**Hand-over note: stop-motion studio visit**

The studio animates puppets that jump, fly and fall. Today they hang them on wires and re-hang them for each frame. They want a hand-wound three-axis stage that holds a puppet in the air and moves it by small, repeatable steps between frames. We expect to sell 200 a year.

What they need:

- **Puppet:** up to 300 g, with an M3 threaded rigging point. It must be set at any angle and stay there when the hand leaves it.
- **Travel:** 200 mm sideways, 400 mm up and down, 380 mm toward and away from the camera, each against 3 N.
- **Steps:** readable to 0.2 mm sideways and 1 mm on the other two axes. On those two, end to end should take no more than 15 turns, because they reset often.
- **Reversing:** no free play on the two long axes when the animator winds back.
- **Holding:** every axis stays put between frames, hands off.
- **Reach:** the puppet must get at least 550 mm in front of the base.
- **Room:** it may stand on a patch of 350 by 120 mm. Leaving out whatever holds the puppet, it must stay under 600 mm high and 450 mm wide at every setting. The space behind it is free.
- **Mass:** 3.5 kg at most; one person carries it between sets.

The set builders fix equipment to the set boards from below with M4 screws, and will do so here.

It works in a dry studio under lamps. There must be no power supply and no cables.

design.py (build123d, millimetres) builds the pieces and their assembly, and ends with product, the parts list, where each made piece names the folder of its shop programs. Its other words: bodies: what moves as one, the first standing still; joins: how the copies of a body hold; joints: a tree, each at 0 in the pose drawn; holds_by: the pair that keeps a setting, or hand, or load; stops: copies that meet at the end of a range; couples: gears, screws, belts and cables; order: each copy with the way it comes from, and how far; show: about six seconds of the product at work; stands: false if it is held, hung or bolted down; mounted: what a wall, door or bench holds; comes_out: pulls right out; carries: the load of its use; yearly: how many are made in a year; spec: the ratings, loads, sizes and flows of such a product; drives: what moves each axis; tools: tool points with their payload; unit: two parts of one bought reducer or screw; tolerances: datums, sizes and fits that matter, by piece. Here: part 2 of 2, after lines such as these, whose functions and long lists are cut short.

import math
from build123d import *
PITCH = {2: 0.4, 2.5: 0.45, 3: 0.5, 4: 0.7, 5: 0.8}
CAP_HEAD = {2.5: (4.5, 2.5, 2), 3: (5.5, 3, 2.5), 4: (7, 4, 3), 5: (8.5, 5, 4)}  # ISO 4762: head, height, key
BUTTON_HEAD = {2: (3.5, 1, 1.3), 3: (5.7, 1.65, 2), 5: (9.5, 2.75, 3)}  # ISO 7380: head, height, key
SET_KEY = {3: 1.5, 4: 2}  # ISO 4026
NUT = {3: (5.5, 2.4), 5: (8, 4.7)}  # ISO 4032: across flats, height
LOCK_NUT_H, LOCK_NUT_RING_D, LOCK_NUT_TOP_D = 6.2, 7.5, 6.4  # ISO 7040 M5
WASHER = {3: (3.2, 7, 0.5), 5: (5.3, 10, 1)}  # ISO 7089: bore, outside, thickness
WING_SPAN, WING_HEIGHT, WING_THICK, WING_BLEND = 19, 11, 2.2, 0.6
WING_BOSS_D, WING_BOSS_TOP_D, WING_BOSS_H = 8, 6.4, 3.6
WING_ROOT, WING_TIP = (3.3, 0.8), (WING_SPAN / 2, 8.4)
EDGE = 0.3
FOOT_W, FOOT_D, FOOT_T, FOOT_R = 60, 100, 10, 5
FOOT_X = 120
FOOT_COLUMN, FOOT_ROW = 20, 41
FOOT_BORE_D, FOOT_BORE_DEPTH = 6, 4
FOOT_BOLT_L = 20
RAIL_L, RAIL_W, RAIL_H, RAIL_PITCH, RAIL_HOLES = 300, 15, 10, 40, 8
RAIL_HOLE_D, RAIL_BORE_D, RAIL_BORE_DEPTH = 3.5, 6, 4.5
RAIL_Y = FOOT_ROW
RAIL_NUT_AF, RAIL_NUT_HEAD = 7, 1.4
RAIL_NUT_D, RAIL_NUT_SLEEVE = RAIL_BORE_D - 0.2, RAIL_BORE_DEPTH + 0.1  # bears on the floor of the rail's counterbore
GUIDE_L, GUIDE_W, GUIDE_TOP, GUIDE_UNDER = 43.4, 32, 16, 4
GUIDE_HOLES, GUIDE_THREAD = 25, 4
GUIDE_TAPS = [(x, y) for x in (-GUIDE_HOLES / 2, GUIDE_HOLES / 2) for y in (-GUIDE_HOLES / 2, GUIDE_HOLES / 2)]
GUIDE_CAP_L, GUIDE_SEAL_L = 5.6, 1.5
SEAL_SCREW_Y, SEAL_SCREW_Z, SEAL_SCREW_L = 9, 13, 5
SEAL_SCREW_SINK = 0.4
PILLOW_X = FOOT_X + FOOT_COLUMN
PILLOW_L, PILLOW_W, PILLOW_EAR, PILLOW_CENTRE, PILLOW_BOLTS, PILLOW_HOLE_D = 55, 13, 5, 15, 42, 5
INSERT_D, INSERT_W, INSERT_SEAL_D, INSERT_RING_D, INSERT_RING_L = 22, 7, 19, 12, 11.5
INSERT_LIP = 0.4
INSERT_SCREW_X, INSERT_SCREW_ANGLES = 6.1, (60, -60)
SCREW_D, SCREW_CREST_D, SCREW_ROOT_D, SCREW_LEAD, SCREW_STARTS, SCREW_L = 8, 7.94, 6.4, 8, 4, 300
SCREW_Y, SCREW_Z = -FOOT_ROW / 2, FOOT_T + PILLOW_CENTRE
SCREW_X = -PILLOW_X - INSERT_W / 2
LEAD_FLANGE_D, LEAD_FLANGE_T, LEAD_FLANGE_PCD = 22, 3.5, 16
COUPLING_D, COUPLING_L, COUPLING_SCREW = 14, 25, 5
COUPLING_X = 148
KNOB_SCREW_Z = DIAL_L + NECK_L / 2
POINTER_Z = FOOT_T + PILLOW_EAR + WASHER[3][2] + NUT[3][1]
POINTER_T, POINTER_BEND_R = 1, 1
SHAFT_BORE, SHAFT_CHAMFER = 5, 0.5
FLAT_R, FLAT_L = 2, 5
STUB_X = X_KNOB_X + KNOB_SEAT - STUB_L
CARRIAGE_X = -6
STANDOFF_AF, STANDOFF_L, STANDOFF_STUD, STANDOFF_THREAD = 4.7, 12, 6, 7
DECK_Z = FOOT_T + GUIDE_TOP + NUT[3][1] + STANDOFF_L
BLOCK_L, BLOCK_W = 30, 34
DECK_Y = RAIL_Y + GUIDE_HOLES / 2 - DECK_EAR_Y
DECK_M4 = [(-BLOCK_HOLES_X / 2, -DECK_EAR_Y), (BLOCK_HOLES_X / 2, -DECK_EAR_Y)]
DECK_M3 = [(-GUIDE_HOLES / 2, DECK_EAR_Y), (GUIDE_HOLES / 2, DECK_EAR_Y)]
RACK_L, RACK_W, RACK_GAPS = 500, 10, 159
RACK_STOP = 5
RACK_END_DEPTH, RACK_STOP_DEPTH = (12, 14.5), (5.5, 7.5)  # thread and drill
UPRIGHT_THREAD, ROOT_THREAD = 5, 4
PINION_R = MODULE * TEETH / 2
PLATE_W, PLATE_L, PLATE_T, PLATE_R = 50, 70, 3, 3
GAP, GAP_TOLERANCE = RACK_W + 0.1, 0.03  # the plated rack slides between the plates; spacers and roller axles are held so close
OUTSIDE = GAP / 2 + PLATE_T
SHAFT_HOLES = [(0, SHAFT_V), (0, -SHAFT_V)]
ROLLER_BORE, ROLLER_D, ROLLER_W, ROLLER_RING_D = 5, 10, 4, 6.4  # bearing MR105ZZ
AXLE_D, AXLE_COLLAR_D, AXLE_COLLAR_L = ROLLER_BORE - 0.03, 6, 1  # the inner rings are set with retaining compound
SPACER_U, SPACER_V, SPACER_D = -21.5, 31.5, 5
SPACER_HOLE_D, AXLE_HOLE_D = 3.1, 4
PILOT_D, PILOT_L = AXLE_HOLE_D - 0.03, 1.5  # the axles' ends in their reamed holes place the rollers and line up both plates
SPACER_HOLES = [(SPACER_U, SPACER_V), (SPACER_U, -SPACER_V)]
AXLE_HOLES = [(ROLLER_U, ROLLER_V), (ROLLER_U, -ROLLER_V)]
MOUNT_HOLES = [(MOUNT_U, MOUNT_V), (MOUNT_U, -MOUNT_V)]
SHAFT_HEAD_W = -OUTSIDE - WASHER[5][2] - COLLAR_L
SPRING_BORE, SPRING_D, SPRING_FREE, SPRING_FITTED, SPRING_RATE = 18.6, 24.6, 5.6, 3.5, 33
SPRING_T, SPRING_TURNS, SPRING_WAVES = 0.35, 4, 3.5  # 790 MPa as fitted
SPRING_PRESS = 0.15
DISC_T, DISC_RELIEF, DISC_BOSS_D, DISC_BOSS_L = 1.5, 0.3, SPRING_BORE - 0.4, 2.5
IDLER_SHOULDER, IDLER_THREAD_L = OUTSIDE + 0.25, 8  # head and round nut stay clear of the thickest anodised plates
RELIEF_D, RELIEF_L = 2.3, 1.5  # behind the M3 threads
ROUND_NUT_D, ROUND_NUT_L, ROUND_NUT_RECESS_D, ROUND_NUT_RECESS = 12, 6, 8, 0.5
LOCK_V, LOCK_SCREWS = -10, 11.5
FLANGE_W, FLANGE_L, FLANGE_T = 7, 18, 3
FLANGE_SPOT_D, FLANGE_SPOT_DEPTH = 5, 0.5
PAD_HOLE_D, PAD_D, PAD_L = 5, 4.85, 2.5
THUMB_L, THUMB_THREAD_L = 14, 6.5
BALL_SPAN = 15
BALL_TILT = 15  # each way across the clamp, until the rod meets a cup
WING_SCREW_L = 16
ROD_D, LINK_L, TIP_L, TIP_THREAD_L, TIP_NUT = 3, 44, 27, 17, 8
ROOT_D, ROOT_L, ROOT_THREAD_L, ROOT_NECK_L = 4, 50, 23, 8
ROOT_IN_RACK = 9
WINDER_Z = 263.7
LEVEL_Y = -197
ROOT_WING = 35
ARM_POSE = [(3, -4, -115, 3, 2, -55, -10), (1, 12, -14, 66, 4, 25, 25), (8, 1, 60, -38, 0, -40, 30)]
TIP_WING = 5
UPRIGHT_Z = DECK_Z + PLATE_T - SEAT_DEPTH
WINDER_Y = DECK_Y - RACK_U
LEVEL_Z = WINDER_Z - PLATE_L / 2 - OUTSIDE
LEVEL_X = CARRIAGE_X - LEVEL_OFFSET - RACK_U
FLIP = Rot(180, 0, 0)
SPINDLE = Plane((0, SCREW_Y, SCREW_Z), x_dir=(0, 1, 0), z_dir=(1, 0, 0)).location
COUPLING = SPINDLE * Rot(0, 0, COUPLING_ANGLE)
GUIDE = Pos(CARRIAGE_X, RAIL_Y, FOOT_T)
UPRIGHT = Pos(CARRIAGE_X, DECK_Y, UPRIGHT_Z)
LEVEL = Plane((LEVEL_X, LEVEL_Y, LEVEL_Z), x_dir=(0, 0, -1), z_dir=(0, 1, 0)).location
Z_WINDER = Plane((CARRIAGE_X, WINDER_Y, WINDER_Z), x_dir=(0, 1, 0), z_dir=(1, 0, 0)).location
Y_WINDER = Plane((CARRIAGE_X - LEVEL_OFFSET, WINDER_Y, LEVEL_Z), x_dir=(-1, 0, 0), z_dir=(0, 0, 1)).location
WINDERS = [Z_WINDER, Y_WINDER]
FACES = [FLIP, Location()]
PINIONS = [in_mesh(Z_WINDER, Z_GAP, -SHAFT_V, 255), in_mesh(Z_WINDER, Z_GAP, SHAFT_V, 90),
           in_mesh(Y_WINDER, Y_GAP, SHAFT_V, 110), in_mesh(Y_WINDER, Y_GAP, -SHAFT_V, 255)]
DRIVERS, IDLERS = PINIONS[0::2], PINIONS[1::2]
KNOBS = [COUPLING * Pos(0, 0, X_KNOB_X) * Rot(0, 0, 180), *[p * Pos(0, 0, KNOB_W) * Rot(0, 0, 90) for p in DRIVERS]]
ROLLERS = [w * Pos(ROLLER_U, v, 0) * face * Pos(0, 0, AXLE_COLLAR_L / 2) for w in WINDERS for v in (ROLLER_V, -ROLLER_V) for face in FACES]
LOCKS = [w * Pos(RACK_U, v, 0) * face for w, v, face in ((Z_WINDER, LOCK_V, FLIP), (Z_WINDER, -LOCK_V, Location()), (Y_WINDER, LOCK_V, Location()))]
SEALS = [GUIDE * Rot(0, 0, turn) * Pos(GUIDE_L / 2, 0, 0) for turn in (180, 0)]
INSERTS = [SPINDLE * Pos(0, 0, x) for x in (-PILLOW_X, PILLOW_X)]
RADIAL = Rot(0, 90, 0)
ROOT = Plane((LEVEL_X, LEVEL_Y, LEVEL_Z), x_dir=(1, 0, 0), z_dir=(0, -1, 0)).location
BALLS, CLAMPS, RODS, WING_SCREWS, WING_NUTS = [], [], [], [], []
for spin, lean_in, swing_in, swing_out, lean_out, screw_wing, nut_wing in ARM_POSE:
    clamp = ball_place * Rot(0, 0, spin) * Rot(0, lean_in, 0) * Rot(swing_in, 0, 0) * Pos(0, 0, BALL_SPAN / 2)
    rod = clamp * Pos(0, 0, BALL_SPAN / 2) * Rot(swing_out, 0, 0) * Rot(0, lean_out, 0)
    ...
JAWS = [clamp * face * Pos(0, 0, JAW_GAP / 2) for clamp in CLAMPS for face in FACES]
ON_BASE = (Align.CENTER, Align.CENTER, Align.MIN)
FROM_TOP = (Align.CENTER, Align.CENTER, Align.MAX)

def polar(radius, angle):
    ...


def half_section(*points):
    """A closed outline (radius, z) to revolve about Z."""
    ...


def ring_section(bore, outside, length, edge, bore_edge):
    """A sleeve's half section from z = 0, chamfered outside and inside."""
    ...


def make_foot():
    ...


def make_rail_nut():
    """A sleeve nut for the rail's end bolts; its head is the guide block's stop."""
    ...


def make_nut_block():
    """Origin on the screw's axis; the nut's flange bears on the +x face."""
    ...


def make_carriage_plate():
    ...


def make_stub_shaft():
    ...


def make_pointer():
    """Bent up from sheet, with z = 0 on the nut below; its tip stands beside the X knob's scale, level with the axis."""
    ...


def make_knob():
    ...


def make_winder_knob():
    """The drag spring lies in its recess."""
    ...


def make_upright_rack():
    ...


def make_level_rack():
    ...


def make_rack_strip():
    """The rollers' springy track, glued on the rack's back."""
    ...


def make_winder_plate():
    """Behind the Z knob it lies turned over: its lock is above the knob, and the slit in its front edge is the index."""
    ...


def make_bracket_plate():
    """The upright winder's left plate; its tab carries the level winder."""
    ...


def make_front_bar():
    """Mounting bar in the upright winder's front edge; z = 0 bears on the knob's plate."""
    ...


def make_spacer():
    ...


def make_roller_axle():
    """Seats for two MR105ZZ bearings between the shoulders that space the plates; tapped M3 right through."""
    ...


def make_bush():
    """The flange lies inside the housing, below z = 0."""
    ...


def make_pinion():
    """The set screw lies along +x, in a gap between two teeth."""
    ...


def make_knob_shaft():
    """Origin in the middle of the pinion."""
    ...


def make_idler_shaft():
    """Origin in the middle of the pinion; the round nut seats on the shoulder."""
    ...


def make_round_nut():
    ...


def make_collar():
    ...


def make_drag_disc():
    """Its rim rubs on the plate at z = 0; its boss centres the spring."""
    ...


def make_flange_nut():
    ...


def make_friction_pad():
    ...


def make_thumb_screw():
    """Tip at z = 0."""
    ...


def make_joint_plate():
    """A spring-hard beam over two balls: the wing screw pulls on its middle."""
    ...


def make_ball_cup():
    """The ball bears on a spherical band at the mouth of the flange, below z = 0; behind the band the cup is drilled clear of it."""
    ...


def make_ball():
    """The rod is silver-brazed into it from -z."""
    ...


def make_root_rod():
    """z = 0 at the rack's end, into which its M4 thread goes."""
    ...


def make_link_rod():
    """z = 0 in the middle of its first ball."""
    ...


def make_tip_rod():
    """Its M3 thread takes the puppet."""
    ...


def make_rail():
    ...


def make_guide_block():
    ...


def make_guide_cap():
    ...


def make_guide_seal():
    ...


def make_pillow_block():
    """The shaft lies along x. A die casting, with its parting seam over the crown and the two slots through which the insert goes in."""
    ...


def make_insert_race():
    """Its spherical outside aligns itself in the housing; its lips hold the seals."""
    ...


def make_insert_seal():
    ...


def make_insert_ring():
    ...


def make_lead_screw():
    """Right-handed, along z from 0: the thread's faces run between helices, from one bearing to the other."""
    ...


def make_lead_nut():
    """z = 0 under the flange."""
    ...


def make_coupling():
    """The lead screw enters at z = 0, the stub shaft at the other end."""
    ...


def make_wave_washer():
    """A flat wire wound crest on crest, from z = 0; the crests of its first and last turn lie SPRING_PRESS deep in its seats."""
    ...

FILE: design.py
def make_standoff():
    with BuildPart() as standoff:
        with BuildSketch():
            RegularPolygon(STANDOFF_AF / 2, 6, major_radius=False)
        extrude(amount=STANDOFF_L)
        Cylinder(1.5, STANDOFF_STUD, align=FROM_TOP)
        with Locations((0, 0, STANDOFF_L)):
            Hole(1.5, STANDOFF_THREAD)
    return standoff.part


def make_roller_inner_ring():
    with BuildPart() as ring:
        revolve(ring_section(ROLLER_BORE, ROLLER_RING_D, ROLLER_W, 0, 0), Axis.Z)
    return ring.part


def make_roller():
    with BuildPart() as ring:
        revolve(ring_section(ROLLER_RING_D + 0.06, ROLLER_D, ROLLER_W, EDGE, 0), Axis.Z)
    return ring.part


# Standard fasteners

def key_socket(key, top):
    with BuildSketch(Plane.XY.offset(top)) as socket:
        RegularPolygon(key / 2, 6, major_radius=False)
    return socket.sketch


def shank(d, length):
    return [(0, -length), (0.38 * d, -length), (d / 2, 0.12 * d - length), (d / 2, 0)]


def make_cap_screw(d, length):
    head, height, key = CAP_HEAD[d]
    with BuildPart() as screw:
        revolve(half_section(*shank(d, length), (head / 2, 0), (head / 2, 0.9 * height), (head / 2 - 0.1 * height, height), (0, height)), Axis.Z)
        extrude(key_socket(key, height), -0.55 * height, mode=Mode.SUBTRACT)
    return screw.part


def make_button_screw(d, length):
    head, height, key = BUTTON_HEAD[d]
    with BuildPart() as screw:
        with BuildSketch(Plane.XZ):
            with BuildLine():
                Polyline((0.65 * key, height), (0, height), *shank(d, length), (head / 2, 0), (head / 2, 0.15 * height))
                RadiusArc((0.65 * key, height), (head / 2, 0.15 * height), 0.55 * head)
            make_face()
        revolve(axis=Axis.Z)
        extrude(key_socket(key, height), -0.6 * height, mode=Mode.SUBTRACT)
    return screw.part


def make_set_screw(d, length):
    with BuildPart() as screw:
        revolve(half_section(*shank(d, length), (0, 0)), Axis.Z)
        extrude(key_socket(SET_KEY[d], 0), -0.39 * length, mode=Mode.SUBTRACT)
    return screw.part


def make_nut(d, flats, height):
    corner = flats / math.sqrt(3)
    with BuildPart() as nut:
        extrude(key_socket(flats, 0), height)
        revolve(ring_section(d, 2 * corner + 0.02, height, corner - flats / 2 + 0.05, 0), Axis.Z, mode=Mode.INTERSECT)
    return nut.part


def make_lock_nut():
    flats, height = NUT[5]
    with BuildPart() as nut:
        add(make_nut(5, flats, height))
        revolve(half_section((2.5, height), (LOCK_NUT_RING_D / 2, height), (LOCK_NUT_TOP_D / 2, LOCK_NUT_H), (2.5, LOCK_NUT_H)), Axis.Z)
    return nut.part


def make_washer(bore, outside, thickness):
    with BuildPart() as washer:
        revolve(ring_section(bore, outside, thickness, 0, 0), Axis.Z)
    return washer.part


def winged_boss():
    with BuildPart() as boss:
        with BuildSketch(Plane.XZ) as wings:
            Polygon(WING_ROOT, WING_TIP, (WING_SPAN / 3, WING_HEIGHT), (WING_BOSS_TOP_D / 2 - 0.7, WING_BOSS_H - 0.3), align=None)
            fillet(wings.vertices().sort_by(Axis.Y)[-2:], 0.8)
            mirror(about=Plane.YZ)
        extrude(amount=WING_THICK / 2, both=True)
        rims = boss.edges().group_by(Axis.Y)[0] + boss.edges().group_by(Axis.Y)[-1]
        fillet(rims.filter_by(lambda e: e.center().Z > WING_BOSS_H), WING_BLEND)
        Cone(WING_BOSS_D / 2, WING_BOSS_TOP_D / 2, WING_BOSS_H, align=ON_BASE)
    return boss.part


def make_wing_nut(d):
    with BuildPart() as nut:
        add(winged_boss())
        Hole(d / 2)
    return nut.part


def make_wing_screw():
    with BuildPart() as screw:
        add(winged_boss())
        revolve(half_section(*shank(4, WING_SCREW_L), (2, WING_BOSS_H), (1.4, WING_BOSS_H + 0.7), (0, WING_BOSS_H + 0.9)), Axis.Z)
    return screw.part


if __name__ == "__main__":
    foot, rail, guide_block, guide_cap, guide_seal = make_foot(), make_rail(), make_guide_block(), make_guide_cap(), make_guide_seal()
    pillow_block, insert_race, insert_seal, insert_ring = make_pillow_block(), make_insert_race(), make_insert_seal(), make_insert_ring()
    winder_knob, standoff, strip, winder_plate, bush = make_winder_knob(), make_standoff(), make_rack_strip(), make_winder_plate(), make_bush()
    spacer, axle, inner_ring, roller, pinion = make_spacer(), make_roller_axle(), make_roller_inner_ring(), make_roller(), make_pinion()
    knob_shaft, idler_shaft, round_nut, collar = make_knob_shaft(), make_idler_shaft(), make_round_nut(), make_collar()
    flange_nut, pad, thumb_screw = make_flange_nut(), make_friction_pad(), make_thumb_screw()
    joint_plate, cup, ball, link_rod = make_joint_plate(), make_ball_cup(), make_ball(), make_link_rod()
    drag_disc, wave_washer = make_drag_disc(), make_wave_washer()
    wing_screw, wing_nut, washer = make_wing_screw(), make_wing_nut(4), {d: make_washer(*sizes) for d, sizes in WASHER.items()}
    rail_nut, m3_nut, lock_nut = make_rail_nut(), make_nut(3, *NUT[3]), make_lock_nut()
    cap = {size: make_cap_screw(*size) for size in ((2.5, 5), (3, 4), (3, 6), (3, 8), (3, 12), (3, FOOT_BOLT_L), (4, 10), (4, 12), (5, 12), (5, 16))}
    button = {size: make_button_screw(*size) for size in ((2, SEAL_SCREW_L), (3, 10), (5, 12))}
    grub = {size: make_set_screw(*size) for size in ((3, 3), (3, 5), (4, 8))}
    sides, rail_top, deck = (-1, 1), FOOT_T + RAIL_H, Pos(CARRIAGE_X, DECK_Y, DECK_Z)
    nut_face = SPINDLE * Pos(0, 0, CARRIAGE_X + BLOCK_L / 2)
    assembly = Compound(children=[
        Location((-FOOT_X, 0, 0), (0, 0, 180)) * foot,  # Foot-1
        Location((FOOT_X, 0, 0)) * foot,  # Foot-2
        Location((0, RAIL_Y, FOOT_T)) * rail,  # Rail-1
        *[Pos(s * (FOOT_X - FOOT_COLUMN), RAIL_Y, rail_top - RAIL_BORE_DEPTH) * cap[3, 12] for s in sides],  # Rail screw
        *[Pos(s * PILLOW_X, y, FOOT_BORE_DEPTH) * FLIP * cap[3, FOOT_BOLT_L] for y in (RAIL_Y, -FOOT_ROW) for s in sides],  # Foot bolt
        *[Pos(s * PILLOW_X, RAIL_Y, rail_top - RAIL_BORE_DEPTH) * Rot(0, 0, 30) * rail_nut for s in sides],  # Rail nut
        *[Pos(s * PILLOW_X, SCREW_Y, FOOT_T) * pillow_block for s in sides],  # Pillow block
        *[place * insert_race for place in INSERTS],  # Insert race
        *[place * Pos(0, 0, INSERT_LIP - INSERT_W / 2) * insert_seal for place in INSERTS],  # Insert seal
        *[place * Rot(0, 0, 90) * Pos(0, 0, -INSERT_W / 2) * insert_ring for place in INSERTS],  # Insert ring
        *[place * Rot(0, 0, 90 + a) * Pos(SCREW_D / 2 + 3, 0, INSERT_SCREW_X) * RADIAL * grub[3, 3] for place in INSERTS for a in INSERT_SCREW_ANGLES],  # Insert screw
        *[Pos(s * PILLOW_X, 0, FOOT_T + PILLOW_EAR) * cap[4, 12] for s in sides],  # Pillow screw
        *[Pos(s * PILLOW_X, -FOOT_ROW, FOOT_T + PILLOW_EAR) * washer[3] for s in sides],  # Pillow washer
        *[Pos(s * PILLOW_X, -FOOT_ROW, FOOT_T + PILLOW_EAR + WASHER[3][2]) * m3_nut for s in sides],  # Pillow nut
        Pos(PILLOW_X, -FOOT_ROW, POINTER_Z) * make_pointer(),  # Pointer-1
        Pos(PILLOW_X, -FOOT_ROW, POINTER_Z + POINTER_T) * m3_nut,  # Pointer nut-1
        SPINDLE * Pos(0, 0, SCREW_X) * make_lead_screw(),  # Lead screw-1
        COUPLING * Pos(0, 0, COUPLING_X) * make_coupling(),  # Coupling-1
        COUPLING * Pos(SCREW_D / 2 + 3, 0, COUPLING_X + COUPLING_SCREW) * RADIAL * grub[3, 3],  # Coupling screw-1
        COUPLING * Pos(FLAT_R + 5, 0, COUPLING_X + COUPLING_L - COUPLING_SCREW) * RADIAL * grub[3, 5],  # Stub screw-1
        COUPLING * Pos(0, 0, STUB_X) * make_stub_shaft(),  # Stub shaft-1
        KNOBS[0] * make_knob(),  # Knob-1
        *[place * winder_knob for place in KNOBS[1:]],  # Winder knob
        *[place * Pos(FLAT_R + 8, 0, KNOB_SCREW_Z) * RADIAL * grub[4, 8] for place in KNOBS],  # Knob screw
        GUIDE * guide_block,  # Guide block-1
        *[place * guide_cap for place in SEALS],  # Guide cap
        *[place * Pos(GUIDE_CAP_L, 0, 0) * guide_seal for place in SEALS],  # Guide seal
        *[place * Pos(GUIDE_CAP_L + GUIDE_SEAL_L - SEAL_SCREW_SINK, s * SEAL_SCREW_Y, SEAL_SCREW_Z) * RADIAL * button[2, SEAL_SCREW_L] for place in SEALS for s in sides],  # Seal screw
        *[deck * Pos(x, y, -STANDOFF_L - NUT[3][1]) * m3_nut for x, y in DECK_M3],  # Standoff nut
        *[deck * Pos(x, y, -STANDOFF_L) * standoff for x, y in DECK_M3],  # Standoff
        Location((CARRIAGE_X, SCREW_Y, SCREW_Z)) * make_nut_block(),  # Nut block-1
        nut_face * make_lead_nut(),  # Lead nut-1
        *[nut_face * Pos(0, s * LEAD_FLANGE_PCD / 2, LEAD_FLANGE_T) * button[3, 10] for s in sides],  # Lead nut screw
        deck * make_carriage_plate(),  # Carriage plate-1
        *[deck * Pos(x, y, PLATE_T) * cap[4, 10] for x, y in DECK_M4],  # Block screw
        *[deck * Pos(x, y, PLATE_T) * cap[3, 8] for x, y in DECK_M3],  # Standoff screw
        deck * FLIP * cap[UPRIGHT_THREAD, 12],  # Upright screw-1
        UPRIGHT * make_upright_rack(),  # Upright rack-1
        LEVEL * make_level_rack(),  # Level rack-1
        *[place * strip for place in (UPRIGHT, LEVEL)],  # Rack strip
        *[place * Pos(s * RACK_W / 2, 0, RACK_L - RACK_STOP) * Rot(0, s * 90, 0) * cap[3, 4] for place, s in ((UPRIGHT, 1), (LEVEL, -1))],  # Stop screw
        Z_WINDER * Pos(0, 0, -OUTSIDE) * make_bracket_plate(),  # Bracket plate-1
        *[place * Pos(0, 0, w) * winder_plate for place, w in ((Z_WINDER * FLIP, -OUTSIDE), (Y_WINDER, -OUTSIDE), (Y_WINDER, GAP / 2))],  # Winder plate
        *[w * Pos(u, v, 0) * face * Pos(0, 0, GAP / 2) * bush for w in WINDERS for face in FACES for u, v in SHAFT_HOLES],  # Bush
        *[w * Pos(u, v, -GAP / 2) * spacer for w in WINDERS for u, v in SPACER_HOLES],  # Spacer
        *[w * Pos(u, v, 0) * axle for w in WINDERS for u, v in AXLE_HOLES],  # Roller axle
        *[place * inner_ring for place in ROLLERS],  # Roller inner ring
        *[place * roller for place in ROLLERS],  # Roller
        *[w * Pos(u, v, 0) * face * Pos(0, 0, OUTSIDE) * cap[3, 6] for w in WINDERS for face in FACES for u, v in SPACER_HOLES + AXLE_HOLES],  # Corner screw
        *[place * pinion for place in PINIONS],  # Pinion
        *[place * Pos(FLAT_R + 3, 0, 0) * RADIAL * grub[3, 3] for place in PINIONS],  # Pinion screw
        *[place * knob_shaft for place in DRIVERS],  # Knob shaft
        *[place * Pos(0, 0, SHAFT_HEAD_W) * collar for place in DRIVERS],  # Collar
        *[place * FLIP * Pos(0, 0, OUTSIDE) * washer[5] for place in DRIVERS],  # Thrust washer
        *[place * Pos(0, 0, OUTSIDE) * drag_disc for place in DRIVERS],  # Drag disc
        *[place * Pos(0, 0, OUTSIDE + DISC_T - SPRING_PRESS) * wave_washer for place in DRIVERS],  # Wave washer
        *[place * idler_shaft for place in IDLERS],  # Idler shaft
        *[place * Pos(0, 0, IDLER_SHOULDER) * round_nut for place in IDLERS],  # Round nut
        *[place * Pos(0, 0, RACK_W / 2) * pad for place in LOCKS],  # Friction pad
        *[place * Pos(0, 0, OUTSIDE) * flange_nut for place in LOCKS],  # Flange nut
        *[place * Pos(0, s * LOCK_SCREWS / 2, OUTSIDE + FLANGE_T - FLANGE_SPOT_DEPTH) * cap[2.5, 5] for place in LOCKS for s in sides],  # Flange screw
        *[place * Pos(0, 0, RACK_W / 2 + PAD_L) * thumb_screw for place in LOCKS],  # Thumb screw
        Z_WINDER * Pos(0, 0, GAP / 2) * make_front_bar(),  # Front bar-1
        *[Z_WINDER * Pos(u, v, OUTSIDE) * button[5, 12] for u, v in MOUNT_HOLES],  # Bar screw
        *[Y_WINDER * Pos(u, v, OUTSIDE + PLATE_T) * cap[5, 16] for u, v in MOUNT_HOLES],  # Tab screw
        *[Y_WINDER * Pos(u, v, GAP / 2) * FLIP * lock_nut for u, v in MOUNT_HOLES],  # Tab nut
        ROOT * make_root_rod(),  # Root rod-1
        ROOT * Rot(0, 0, 90 + ROOT_WING) * wing_nut,  # Root wing nut-1
        *[place * ball for place in BALLS],  # Ball
        *[place * link_rod for place in RODS[:2]],  # Link rod
        RODS[2] * make_tip_rod(),  # Tip rod-1
        RODS[2] * Pos(0, 0, TIP_L - TIP_NUT) * Rot(0, 0, TIP_WING) * FLIP * make_wing_nut(3),  # Tip wing nut-1
        *[place * joint_plate for place in JAWS],  # Joint plate
        *[place * Pos(s * BALL_SPAN / 2, 0, 0) * cup for place in JAWS for s in (1, -1)],  # Ball cup
        *[place * wing_screw for place in WING_SCREWS],  # Wing screw
        *[place * wing_nut for place in WING_NUTS],  # Wing nut
    ])


# The product

def copies(piece, *numbers):
    return [f"{piece}-{n}" for n in numbers]


def xyz(place):
    return list(place.position)


def way(place, sign=1):
    return list(place.z_axis.direction * sign)


def made(folder, material, finish, **more):
    return {"folder": folder, "material": material, "finish": finish, **more}


def bought(name, finish="stainless steel", **more):
    return {"bought": name, "finish": finish, **more}


def thread(male, d, start, end):
    return {"male": male, "d": d, "pitch": PITCH[d], "from": list(start), "to": list(end)}


def put(names, direction=None, travel=30):
    return {"put": names, "from": direction, "travel": travel} if direction else {"put": names}


def hinge(name, on, moves, place, **more):
    return {"name": name, "type": "hinge", "on": on, "moves": moves, "at": xyz(place), "axis": way(place), **more}


UP, DOWN, LEFT, RIGHT, FRONT, BACK = [0, 0, 1], [0, 0, -1], [-1, 0, 0], [1, 0, 0], [0, -1, 0], [0, 1, 0]
GUIDE_UNIT = "linear guide MGN15H, rail 300"
PILLOW_UNIT = "pillow block bearing KP08"
ROLLER_UNIT = "ball bearing MR105ZZ, 5 x 10 x 4"
SCREW_UNIT = "lead screw Tr8x8 x 300 with brass flange nut"
BLACK, GOLD = "#17181c anodised aluminium", "#e8ad22 anodised aluminium"

# Travels, from stop to stop
X_END = PILLOW_X - RAIL_NUT_AF / 2 - GUIDE_L / 2 - GUIDE_CAP_L - GUIDE_SEAL_L
X_RANGE = [-X_END - CARRIAGE_X, X_END - CARRIAGE_X]
Z_RANGE = [DECK_Z + PLATE_T + CAP_HEAD[3][1] - LEVEL_Z + OUTSIDE, UPRIGHT_Z + RACK_L - RACK_STOP - CAP_HEAD[3][0] / 2 - PLATE_L / 2 - WINDER_Z]
WING_STOP_R = (GAP / 2 - (WING_THICK - WING_BLEND) / 2 * math.sin(math.radians(ROOT_WING))) / math.cos(math.radians(ROOT_WING))
WING_STOP = WING_ROOT[1] + (WING_STOP_R - WING_ROOT[0]) * (WING_TIP[1] - WING_ROOT[1]) / (WING_TIP[0] - WING_ROOT[0])
Y_RANGE = [LEVEL_Y - WING_STOP - WINDER_Y + PLATE_L / 2, LEVEL_Y + RACK_L - RACK_STOP - CAP_HEAD[3][0] / 2 - WINDER_Y - PLATE_L / 2]
SCREW_FEED, RACK_FEED = SCREW_LEAD / 360, math.radians(PINION_R)
LOCK_TURNS = math.ceil((OUTSIDE + FLANGE_T - RACK_W / 2 - PAD_L) / PITCH[3])
BALL_TILTS = [[-BALL_TILT - lean, BALL_TILT - lean] for pose in ARM_POSE for lean in (pose[1], pose[4])]
BALL_SWINGS = [[-180, 30], [-144, 63], [-108, 132], [-72, 180], [-87, 180], [-171, 102]]


def housing(k):
    """What is screwed together in the upright (0) or level (1) winder."""
    locks = ([1, 2], [3])[k]
    return [*(["Bracket plate-1", "Winder plate-1"], ["Winder plate-2", "Winder plate-3"])[k], *copies("Bush", *range(4 * k + 1, 4 * k + 5)),
            *copies("Spacer", 2 * k + 1, 2 * k + 2), *copies("Roller axle", 2 * k + 1, 2 * k + 2),
            *copies("Roller inner ring", *range(4 * k + 1, 4 * k + 5)), *copies("Corner screw", *range(8 * k + 1, 8 * k + 9)),
            *copies("Friction pad", *locks), *copies("Flange nut", *locks), *copies("Flange screw", *[2 * n - s for n in locks for s in (1, 0)])]


def winder_steps(k):
    """A winder is built up on one plate, round its rack; the shafts' chamfers draw the pinions in against the strip."""
    name, rack_copy, locks = ("upright", "level")[k], ("Upright rack-1", "Level rack-1")[k], ([1, 2], [3])[k]
    first, second = housing(k)[:2]
    top, under = way(WINDERS[k]), way(WINDERS[k], -1)
    drive, idler = 2 * k + 1, 2 * k + 2
    steps = [put([first]), put(copies("Bush", 4 * k + 1, 4 * k + 2), top), put(copies("Spacer", drive, idler), top)]
    for n in (drive, idler):
        steps += [{"group": f"rollers {n}", "steps": [put([f"Roller axle-{n}"]), put([f"Roller inner ring-{2 * n - 1}", f"Roller-{2 * n - 1}"], under),
                                                      put([f"Roller inner ring-{2 * n}", f"Roller-{2 * n}"], top)]}, put([f"@rollers {n}"], top)]
    steps += [put(copies("Corner screw", 8 * k + 1, 8 * k + 2), under),
              {"group": f"{name} rack", "steps": [put([rack_copy]), put([f"Rack strip-{k + 1}"], (BACK, LEFT)[k])]}, put([f"@{name} rack"], top),
              put(copies("Pinion", drive, idler), top),
              {"group": f"{name} cover", "steps": [put([second]), put(copies("Bush", 4 * k + 3, 4 * k + 4), under)]}, put([f"@{name} cover"], top),
              # The two screws of each axle and spacer are tightened against each other to 0.6 N m, so that the shoulders don't sink into the plates.
              put(copies("Corner screw", 8 * k + 3, 8 * k + 4), under), put(copies("Corner screw", *range(8 * k + 5, 8 * k + 9)), top),
              {"group": f"{name} shaft", "steps": [put([f"Knob shaft-{k + 1}"]), put([f"Collar-{k + 1}"], top, 60), put([f"Thrust washer-{k + 1}"], top, 60)]},
              put([f"@{name} shaft"], under, 60), put([f"Idler shaft-{k + 1}"], under, 40)]
    # The knob is pressed home against the spring and screwed fast; only then is the pinion fixed, clear of both bushes.
    steps += [put([f"{piece}-{k + 1}"], top) for piece in ("Round nut", "Drag disc", "Wave washer", "Winder knob")]
    steps += [put([f"Knob screw-{k + 2}"], way(KNOBS[k + 1] * RADIAL)), *[put([f"Pinion screw-{n}"], way(PINIONS[n - 1] * RADIAL), 40) for n in (drive, idler)]]
    for n in locks:
        steps += [put(names, way(LOCKS[n - 1])) for names in ([f"Friction pad-{n}"], [f"Flange nut-{n}"], copies("Flange screw", 2 * n - 1, 2 * n), [f"Thumb screw-{n}"])]
    return steps + [put([f"Stop screw-{k + 1}"], top)]


def clamp_steps(k):
    """One joint of the arm closes over the last rod's ball and the next one's."""
    screw_side, nut_side = way(CLAMPS[k]), way(CLAMPS[k], -1)
    jaws = [{"group": f"jaw {n}", "steps": [put([f"Joint plate-{n}"]), put(copies("Ball cup", 2 * n - 1, 2 * n), way(JAWS[n - 1], -1))]} for n in (2 * k + 1, 2 * k + 2)]
    rod = [put([f"Link rod-{k + 1}" if k < 2 else "Tip rod-1"]), put([f"Ball-{2 * k + 2}"], way(RODS[k], -1)),
           put([f"Ball-{2 * k + 3}" if k < 2 else "Tip wing nut-1"], way(RODS[k]))]
    return [jaws[1], put([f"@jaw {2 * k + 2}"], screw_side), put([f"Wing screw-{k + 1}"], screw_side),
            {"group": f"rod {k + 1}", "steps": rod}, put([f"@rod {k + 1}"], nut_side),
            jaws[0], put([f"@jaw {2 * k + 1}"], nut_side), put([f"Wing nut-{k + 1}"], nut_side)]


def ball_joints(k):
    before, after = ("level rack", "first link", "second link", "tip")[k:k + 2]
    return [{"name": f"ball {n}", "type": "ball", "on": on, "moves": moves, "at": xyz(BALLS[n - 1]), "axis": way(BALLS[n - 1], sign),
             "range": {"tilt": BALL_TILTS[n - 1], "lean": BALL_SWINGS[n - 1], "turn": [-180, 180]}, "holds_by": [f"Ball cup-{4 * k + cup}", f"Ball-{n}"]}
            for n, on, moves, sign, cup in ((2 * k + 1, before, f"clamp {k + 1}", 1, 1), (2 * k + 2, f"clamp {k + 1}", after, -1, 2))]


# The rig is wound by hand: it has no motor, supply, board or cable.
product = {
    "name": "Three-axis winder rig for stop-motion animation",
    "yearly": 200,
    "pieces": {
        "Foot": made("foot", "stainless steel 304", "stainless steel"),
        "Rail nut": made("rail_nut", "stainless steel 303", "stainless steel", threads=[thread(False, 3, (0, 0, 0), (0, 0, RAIL_NUT_SLEEVE + RAIL_NUT_HEAD))]),
        "Nut block": made("nut_block", "aluminium 6061-T6", "aluminium"),
        "Carriage plate": made("carriage_plate", "aluminium 6061-T6", "aluminium"),
        "Stub shaft": made("stub_shaft", "stainless steel 303", "stainless steel"),
        "Pointer": made("pointer", "aluminium 5052-H32", BLACK),
        "Knob": made("knob", "aluminium 6061-T6", GOLD),
        "Winder knob": made("winder_knob", "aluminium 6061-T6", GOLD),
        "Upright rack": made("upright_rack", "steel C45", "zinc steel"),
        "Level rack": made("level_rack", "steel C45", "zinc steel", threads=[thread(False, ROOT_THREAD, (0, 0, 0), (0, 0, RACK_END_DEPTH[0]))]),
        "Rack strip": made("rack_strip", "rubber NBR", "black rubber"),
        "Bracket plate": made("bracket_plate", "aluminium 5052-H32", BLACK),
        "Winder plate": made("winder_plate", "aluminium 5052-H32", BLACK),
        "Front bar": made("front_bar", "aluminium 6061-T6", BLACK),
        "Spacer": made("spacer", "free-cutting steel 11SMnPb30", "blackened steel"),
        "Roller axle": made("roller_axle", "stainless steel 303", "stainless steel"),
        "Bush": made("bush", "phosphor bronze", "bronze"),
        "Pinion": made("pinion", "brass C360", "brass"),
        "Knob shaft": made("knob_shaft", "stainless steel 303", "stainless steel"),
        "Idler shaft": made("idler_shaft", "stainless steel 303", "stainless steel",
                            threads=[thread(True, 3, (0, 0, IDLER_SHOULDER + RELIEF_L), (0, 0, IDLER_SHOULDER + IDLER_THREAD_L))]),
        "Round nut": made("round_nut", "stainless steel 303", "stainless steel", threads=[thread(False, 3, (0, 0, 0), (0, 0, ROUND_NUT_L - ROUND_NUT_RECESS))]),
        "Collar": made("collar", "acetal (POM)", "#e4e4d4 plastic"),
        "Drag disc": made("drag_disc", "acetal (POM)", "black plastic"),
        "Friction pad": made("friction_pad", "acetal (POM)", "#e4e4d4 plastic"),
        "Flange nut": made("flange_nut", "stainless steel 304", "stainless steel", threads=[thread(False, 3, (0, 0, 0), (0, 0, FLANGE_T))]),
        "Thumb screw": made("thumb_screw", "brass C360", "brass", threads=[thread(True, 3, (0, 0, 0), (0, 0, THUMB_THREAD_L - RELIEF_L))]),
        "Joint plate": made("joint_plate", "stainless spring steel 301", "stainless steel"),
        "Ball cup": made("ball_cup", "brass C360", "brass"),
        "Ball": made("ball", "stainless steel 304", "stainless steel"),
        "Root rod": made("root_rod", "stainless steel 17-4PH", "stainless steel", threads=[thread(True, 4, (0, 0, -ROOT_IN_RACK), (0, 0, ROOT_THREAD_L - ROOT_IN_RACK))]),
        "Link rod": made("link_rod", "stainless steel 17-4PH", "stainless steel"),
        "Tip rod": made("tip_rod", "stainless steel 17-4PH", "stainless steel", threads=[thread(True, 3, (0, 0, TIP_L - TIP_THREAD_L), (0, 0, TIP_L))]),
        "Rail": bought(GUIDE_UNIT, "steel", material="steel", grams=318),
        "Guide block": bought(GUIDE_UNIT, "steel", material="steel", grams=84,
                              threads=[thread(False, 3, (x, y, GUIDE_TOP), (x, y, GUIDE_TOP - GUIDE_THREAD)) for x, y in GUIDE_TAPS]),
        "Guide cap": bought(GUIDE_UNIT, "#1d9a5b plastic", material="acetal (POM)", grams=2),
        "Guide seal": bought(GUIDE_UNIT, "#d8232a plastic", material="TPU", grams=0.5),
        "Seal screw": bought(GUIDE_UNIT, material="steel", grams=0.2),
        "Pillow block": bought(PILLOW_UNIT, "zinc", material="zinc", grams=24),
        "Insert race": bought(PILLOW_UNIT, "steel", material="steel", grams=5),
        "Insert seal": bought(PILLOW_UNIT, "black plastic", material="steel", grams=3),
        "Insert ring": bought(PILLOW_UNIT, "steel", material="steel", grams=5,
                              threads=[thread(False, 3, *[(*polar(d / 2, a), INSERT_W / 2 + INSERT_SCREW_X) for d in (INSERT_RING_D, SCREW_D)]) for a in INSERT_SCREW_ANGLES]),
        "Lead screw": bought(SCREW_UNIT, material="stainless steel 304", grams=95),
        "Lead nut": bought(SCREW_UNIT, "brass", material="brass", grams=12),
        "Coupling": bought("rigid shaft coupling 14 x 25, bores 8 and 5", "#1f52d6 anodised aluminium", material="aluminium 6061-T6", grams=8,
                           threads=[thread(False, 3, (COUPLING_D / 2, 0, z), (bore / 2, 0, z))
                                    for z, bore in ((COUPLING_SCREW, SCREW_D), (COUPLING_L - COUPLING_SCREW, SHAFT_BORE))]),
        "Roller inner ring": bought(ROLLER_UNIT, "steel", material="steel", grams=0.3),

        "Roller": bought(ROLLER_UNIT, "steel", material="steel", grams=0.9),
        "Standoff": bought("hexagon spacer M3 x 12, male and female", "brass", material="brass", grams=2,
                           threads=[thread(True, 3, (0, 0, 0), (0, 0, -STANDOFF_STUD)), thread(False, 3, (0, 0, STANDOFF_L), (0, 0, STANDOFF_L - STANDOFF_THREAD))]),
        "Wing screw": bought("wing screw M4 x 16, American form, thread greased with MoS2 paste", material="stainless steel 304", grams=3.5, threads=[thread(True, 4, (0, 0, 0), (0, 0, -WING_SCREW_L))]),
        **{name: bought(f"wing nut M{d}, American form", material="stainless steel 304", grams=2, threads=[thread(False, d, (0, 0, 0), (0, 0, WING_BOSS_H))])
           for name, d in (("Wing nut", 4), ("Root wing nut", 4), ("Tip wing nut", 3))},
        "Rail screw": bought("ISO4762 M3x12"),
        "Foot bolt": bought("ISO4762 M3x20"),
        "Pillow screw": bought("ISO4762 M4x12"),
        "Pillow washer": bought("ISO7089 M3"),
        "Pillow nut": bought("ISO4032 M3"),
        "Pointer nut": bought("ISO4032 M3"),
        "Insert screw": bought("ISO4026 M3x3", "blackened steel"),
        "Coupling screw": bought("ISO4026 M3x3"),
        "Stub screw": bought("ISO4026 M3x5"),
        "Knob screw": bought("ISO4026 M4x8", "blackened steel"),
        "Standoff nut": bought("ISO4032 M3"),
        "Lead nut screw": bought("ISO7380 M3x10"),
        "Block screw": bought("ISO4762 M4x10"),
        "Standoff screw": bought("ISO4762 M3x8"),
        "Upright screw": bought("ISO4762 M5x12"),
        "Stop screw": bought("ISO4762 M3x4"),
        "Corner screw": bought("ISO4762 M3x6"),
        "Pinion screw": bought("ISO4026 M3x3", "blackened steel"),
        "Thrust washer": bought("ISO7089 M5", "blackened steel"),
        "Wave washer": bought(f"wave spring washer {SPRING_BORE} x {SPRING_D} x {SPRING_T}, {SPRING_TURNS} turns crest to crest, free height {SPRING_FREE}, {SPRING_RATE} N/mm",
                              "blackened steel", material="spring steel", grams=2.2, flexible=True),
        "Flange screw": bought("ISO4762 M2.5x5"),
        "Bar screw": bought("ISO7380 M5x12"),
        "Tab screw": bought("ISO4762 M5x16"),
        "Tab nut": bought("ISO7040 M5"),
    },
    "bodies": {
        "base": ["Foot-1", "Foot-2", "Rail-1", "Pointer-1"],
        "spindle": ["Lead screw-1", *copies("Insert ring", 1, 2), *copies("Insert screw", 1, 2, 3, 4), "Coupling-1", "Coupling screw-1", "Stub screw-1",
                    "Stub shaft-1", "Knob-1", "Knob screw-1"],
        "carriage": ["Guide block-1", *copies("Guide cap", 1, 2), *copies("Guide seal", 1, 2), *copies("Seal screw", 1, 2, 3, 4), *copies("Standoff nut", 1, 2),
                     *copies("Standoff", 1, 2), "Nut block-1", "Lead nut-1", *copies("Lead nut screw", 1, 2), "Carriage plate-1", *copies("Block screw", 1, 2),
                     *copies("Standoff screw", 1, 2), "Upright screw-1", "Upright rack-1", "Rack strip-1", "Stop screw-1"],
        "winders": [*housing(0), *housing(1), "Front bar-1", *copies("Bar screw", 1, 2), *copies("Tab screw", 1, 2), *copies("Tab nut", 1, 2)],
        **{f"{axis} pinion": [f"Pinion-{2 * k + 1}", f"Pinion screw-{2 * k + 1}", f"Knob shaft-{k + 1}", f"Collar-{k + 1}", f"Thrust washer-{k + 1}",
                              f"Drag disc-{k + 1}", f"Wave washer-{k + 1}", f"Winder knob-{k + 1}", f"Knob screw-{k + 2}"] for k, axis in enumerate("ZY")},
        **{f"{axis} idler": [f"Pinion-{2 * k + 2}", f"Pinion screw-{2 * k + 2}", f"Idler shaft-{k + 1}", f"Round nut-{k + 1}"] for k, axis in enumerate("ZY")},
        **{f"roller {n}": [f"Roller-{n}"] for n in range(1, 9)},
        **{f"thumb screw {n}": [f"Thumb screw-{n}"] for n in (1, 2, 3)},
        "level rack": ["Level rack-1", "Rack strip-2", "Stop screw-2", "Root rod-1", "Root wing nut-1", "Ball-1"],
        **{f"clamp {n}": [*copies("Joint plate", 2 * n - 1, 2 * n), *copies("Ball cup", *range(4 * n - 3, 4 * n + 1)), f"Wing screw-{n}", f"Wing nut-{n}"] for n in (1, 2, 3)},
        "first link": ["Link rod-1", "Ball-2", "Ball-3"],
        "second link": ["Link rod-2", "Ball-4", "Ball-5"],
        "tip": ["Tip rod-1", "Ball-6", "Tip wing nut-1"],
    },
    "joins": [
        ["Rack strip-1", "Upright rack-1", "glue"],
        ["Rack strip-2", "Level rack-1", "glue"],
        *[[f"Bush-{2 * k + n}", plate, "press"] for k, plate in enumerate(["Bracket plate-1", *copies("Winder plate", 1, 2, 3)]) for n in (1, 2)],
        *[[f"Roller inner ring-{n}", f"Roller axle-{(n + 1) // 2}", "glue"] for n in range(1, 9)],
        *[[f"Ball cup-{n}", f"Joint plate-{(n + 1) // 2}", "press"] for n in range(1, 13)],
        *[[f"Ball-{n + 1}", rod, "solder"] for n, rod in enumerate(["Root rod-1", *copies("Link rod", 1, 1, 2, 2), "Tip rod-1"])],
        ["Root rod-1", "Level rack-1", "glue"],  # thread locker
    ],
    "joints": [
        {"name": "X", "type": "slide", "on": "base", "moves": "carriage", "at": xyz(GUIDE), "axis": RIGHT, "range": X_RANGE},
        {"name": "Z", "type": "slide", "on": "carriage", "moves": "winders", "at": [CARRIAGE_X, DECK_Y, WINDER_Z], "axis": UP, "range": Z_RANGE,
         "holds_by": ["Friction pad-2", "Upright rack-1"]},
        {"name": "Y", "type": "slide", "on": "winders", "moves": "level rack", "at": [LEVEL_X, WINDER_Y, LEVEL_Z], "axis": FRONT, "range": Y_RANGE,
         "holds_by": ["Friction pad-3", "Level rack-1"]},
        # The four-start screw does not lock itself; the axis is level, and the drag of nut, seals and bearings keeps its setting.
        hinge("X knob", "base", "spindle", SPINDLE, range=sorted(-x / SCREW_FEED for x in X_RANGE)),
        hinge("Z knob", "winders", "Z pinion", DRIVERS[0], range=sorted(-z / RACK_FEED for z in Z_RANGE), holds_by=["Drag disc-1", "Winder plate-1"]),
        hinge("Y knob", "winders", "Y pinion", DRIVERS[1], range=[y / RACK_FEED for y in Y_RANGE], holds_by=["Drag disc-2", "Winder plate-3"]),
        *[hinge(f"{axis} idler", "winders", f"{axis} idler", place) for axis, place in zip("ZY", IDLERS)],
        *[hinge(f"roller {k + 1}", "winders", f"roller {k + 1}", place) for k, place in enumerate(ROLLERS)],
        *[{"name": f"lock {k + 1}", "type": "screw", "on": "winders", "moves": f"thumb screw {k + 1}", "at": xyz(place), "axis": way(place),
           "pitch": PITCH[3], "range": [0, LOCK_TURNS * 360], "comes_out": True} for k, place in enumerate(LOCKS)],
        *ball_joints(0), *ball_joints(1), *ball_joints(2),
    ],
    "stops": [
        {"joint": "X", "at": X_RANGE[0], "between": ["Guide seal-1", "Rail nut-1"]},
        {"joint": "X", "at": X_RANGE[1], "between": ["Guide seal-2", "Rail nut-2"]},
        {"joint": "Z", "at": Z_RANGE[0], "between": ["Corner screw-10", "Carriage plate-1"]},
        {"joint": "Z", "at": Z_RANGE[1], "between": ["Winder plate-1", "Stop screw-1"]},
        {"joint": "Y", "at": Y_RANGE[0], "between": ["Root wing nut-1", "Winder plate-3"]},
        {"joint": "Y", "at": Y_RANGE[1], "between": ["Stop screw-2", "Winder plate-3"]},
    ],
    "couples": [
        {"follows": "X", "drive": "X knob", "ratio": -SCREW_FEED, "between": ["Lead nut-1", "Lead screw-1"], "unit": True},
        {"follows": "Z", "drive": "Z knob", "ratio": -RACK_FEED, "between": ["Upright rack-1", "Pinion-1"]},
        {"follows": "Y", "drive": "Y knob", "ratio": RACK_FEED, "between": ["Level rack-1", "Pinion-3"]},
        {"follows": "Z idler", "drive": "Z", "ratio": -1 / RACK_FEED, "between": ["Pinion-2", "Upright rack-1"]},
        {"follows": "Y idler", "drive": "Y", "ratio": 1 / RACK_FEED, "between": ["Pinion-4", "Level rack-1"]},
        *[{"follows": f"roller {k + 1}", "drive": "ZY"[k // 4], "between": [f"Roller-{k + 1}", f"Rack strip-{k // 4 + 1}"], "friction": True} for k in range(8)],
    ],
    "order": [
        put(["Foot-1", "Foot-2"]),
        put(copies("Foot bolt", 1, 2, 3, 4), DOWN),
        put(["Rail-1", "Guide block-1", *copies("Guide cap", 1, 2), *copies("Guide seal", 1, 2), *copies("Seal screw", 1, 2, 3, 4)], UP),
        put(copies("Rail screw", 1, 2), UP), put(copies("Rail nut", 1, 2), UP),
        {"group": "spindle", "steps": [
            put(["Nut block-1"]), put(["Lead screw-1", "Lead nut-1"], RIGHT, 180), put(copies("Lead nut screw", 1, 2), RIGHT),
            *[put([f"{piece}-{n}" for piece in ("Pillow block", "Insert race", "Insert seal", "Insert ring")], side) for n, side in ((1, LEFT), (2, RIGHT))],
            *[put(copies("Insert screw", n + 1, n + 3), way(SPINDLE * Rot(0, 0, 90 + a) * RADIAL)) for n, a in enumerate(INSERT_SCREW_ANGLES)],
            put(["Coupling-1"], RIGHT), put(["Coupling screw-1"], way(COUPLING * RADIAL)), put(["Stub shaft-1"], RIGHT), put(["Stub screw-1"], way(COUPLING * RADIAL)),
            put(["Knob-1"], RIGHT), put(["Knob screw-1"], way(KNOBS[0] * RADIAL))]},
        put(["@spindle"], UP, 40), put(copies("Pillow screw", 1, 2), UP), put(copies("Pillow washer", 1, 2), UP), put(copies("Pillow nut", 1, 2), UP),
        put(["Pointer-1"], UP), put(["Pointer nut-1"], UP),
        *[step for n in (1, 2) for step in ({"group": f"standoff {n}", "steps": [put([f"Standoff-{n}"]), put([f"Standoff nut-{n}"], DOWN)]}, put([f"@standoff {n}"], UP))],
        {"group": "column", "steps": [
            *winder_steps(0), put(["Front bar-1"], FRONT), put(copies("Bar screw", 1, 2), RIGHT),
            {"group": "level winder", "steps": winder_steps(1)}, put(["@level winder"], LEFT, 80),
            put(copies("Tab nut", 1, 2), RIGHT, 10), put(copies("Tab screw", 1, 2), UP),
            put(["Carriage plate-1"], DOWN), put(["Upright screw-1"], DOWN)]},
        put(["@column"], UP), put(copies("Block screw", 1, 2), UP), put(copies("Standoff screw", 1, 2), UP),
        {"group": "root", "steps": [put(["Root rod-1"]), put(["Ball-1"], FRONT), put(["Root wing nut-1"], BACK)]}, put(["@root"], FRONT),
        *clamp_steps(0), *clamp_steps(1), *clamp_steps(2),
    ],
    # These lengths set the room in which the racks slide.
    "tolerances": {name: {"general": "ISO 2768-mK", "datums": [[(inner + d) / 4, 0, z], [d / 2, 0, z + GAP / 4]],
                          "features": [{"at": [(inner + d) / 4, 0, z + GAP], "place": GAP_TOLERANCE}]}
                   for name, inner, d, z in (("Spacer", SPACER_HOLE_D, SPACER_D, 0), ("Roller axle", PILOT_D, AXLE_D, -GAP / 2))},
    "drives": [],
    "tools": [{"on": "Tip rod-1", "at": xyz(RODS[2] * Pos(0, 0, TIP_L)), "payload_kg": 0.3}],
    "carries": [{"on": ["Tip rod-1"], "newtons": 3}],
    "stands": False,
    "mounted": ["Foot-1", "Foot-2"],
    "show": [
        {"move": {"X knob": 4000}, "seconds": 1.2},
        {"move": {"X knob": 0, "Z knob": -1900, "Y knob": 1100}, "seconds": 1.6},
        {"move": {"X knob": -4400, "Z knob": 1200, "Y knob": -1200}, "seconds": 1.8},
        {"move": {"X knob": 0, "Z knob": 0, "Y knob": 0}, "seconds": 1.4},
    ],
    "spec": {
        "grams": 3000,
        "size": [360, None, 545],
        "mates": [["Tip rod-1", "M3"]],
        "work": [{"drive": f"{axis} knob", "by": "hand", "out": axis, "travel": travel, "newtons": 3} for axis, travel in (("X", 200), ("Z", 400), ("Y", 380))],
    },
}
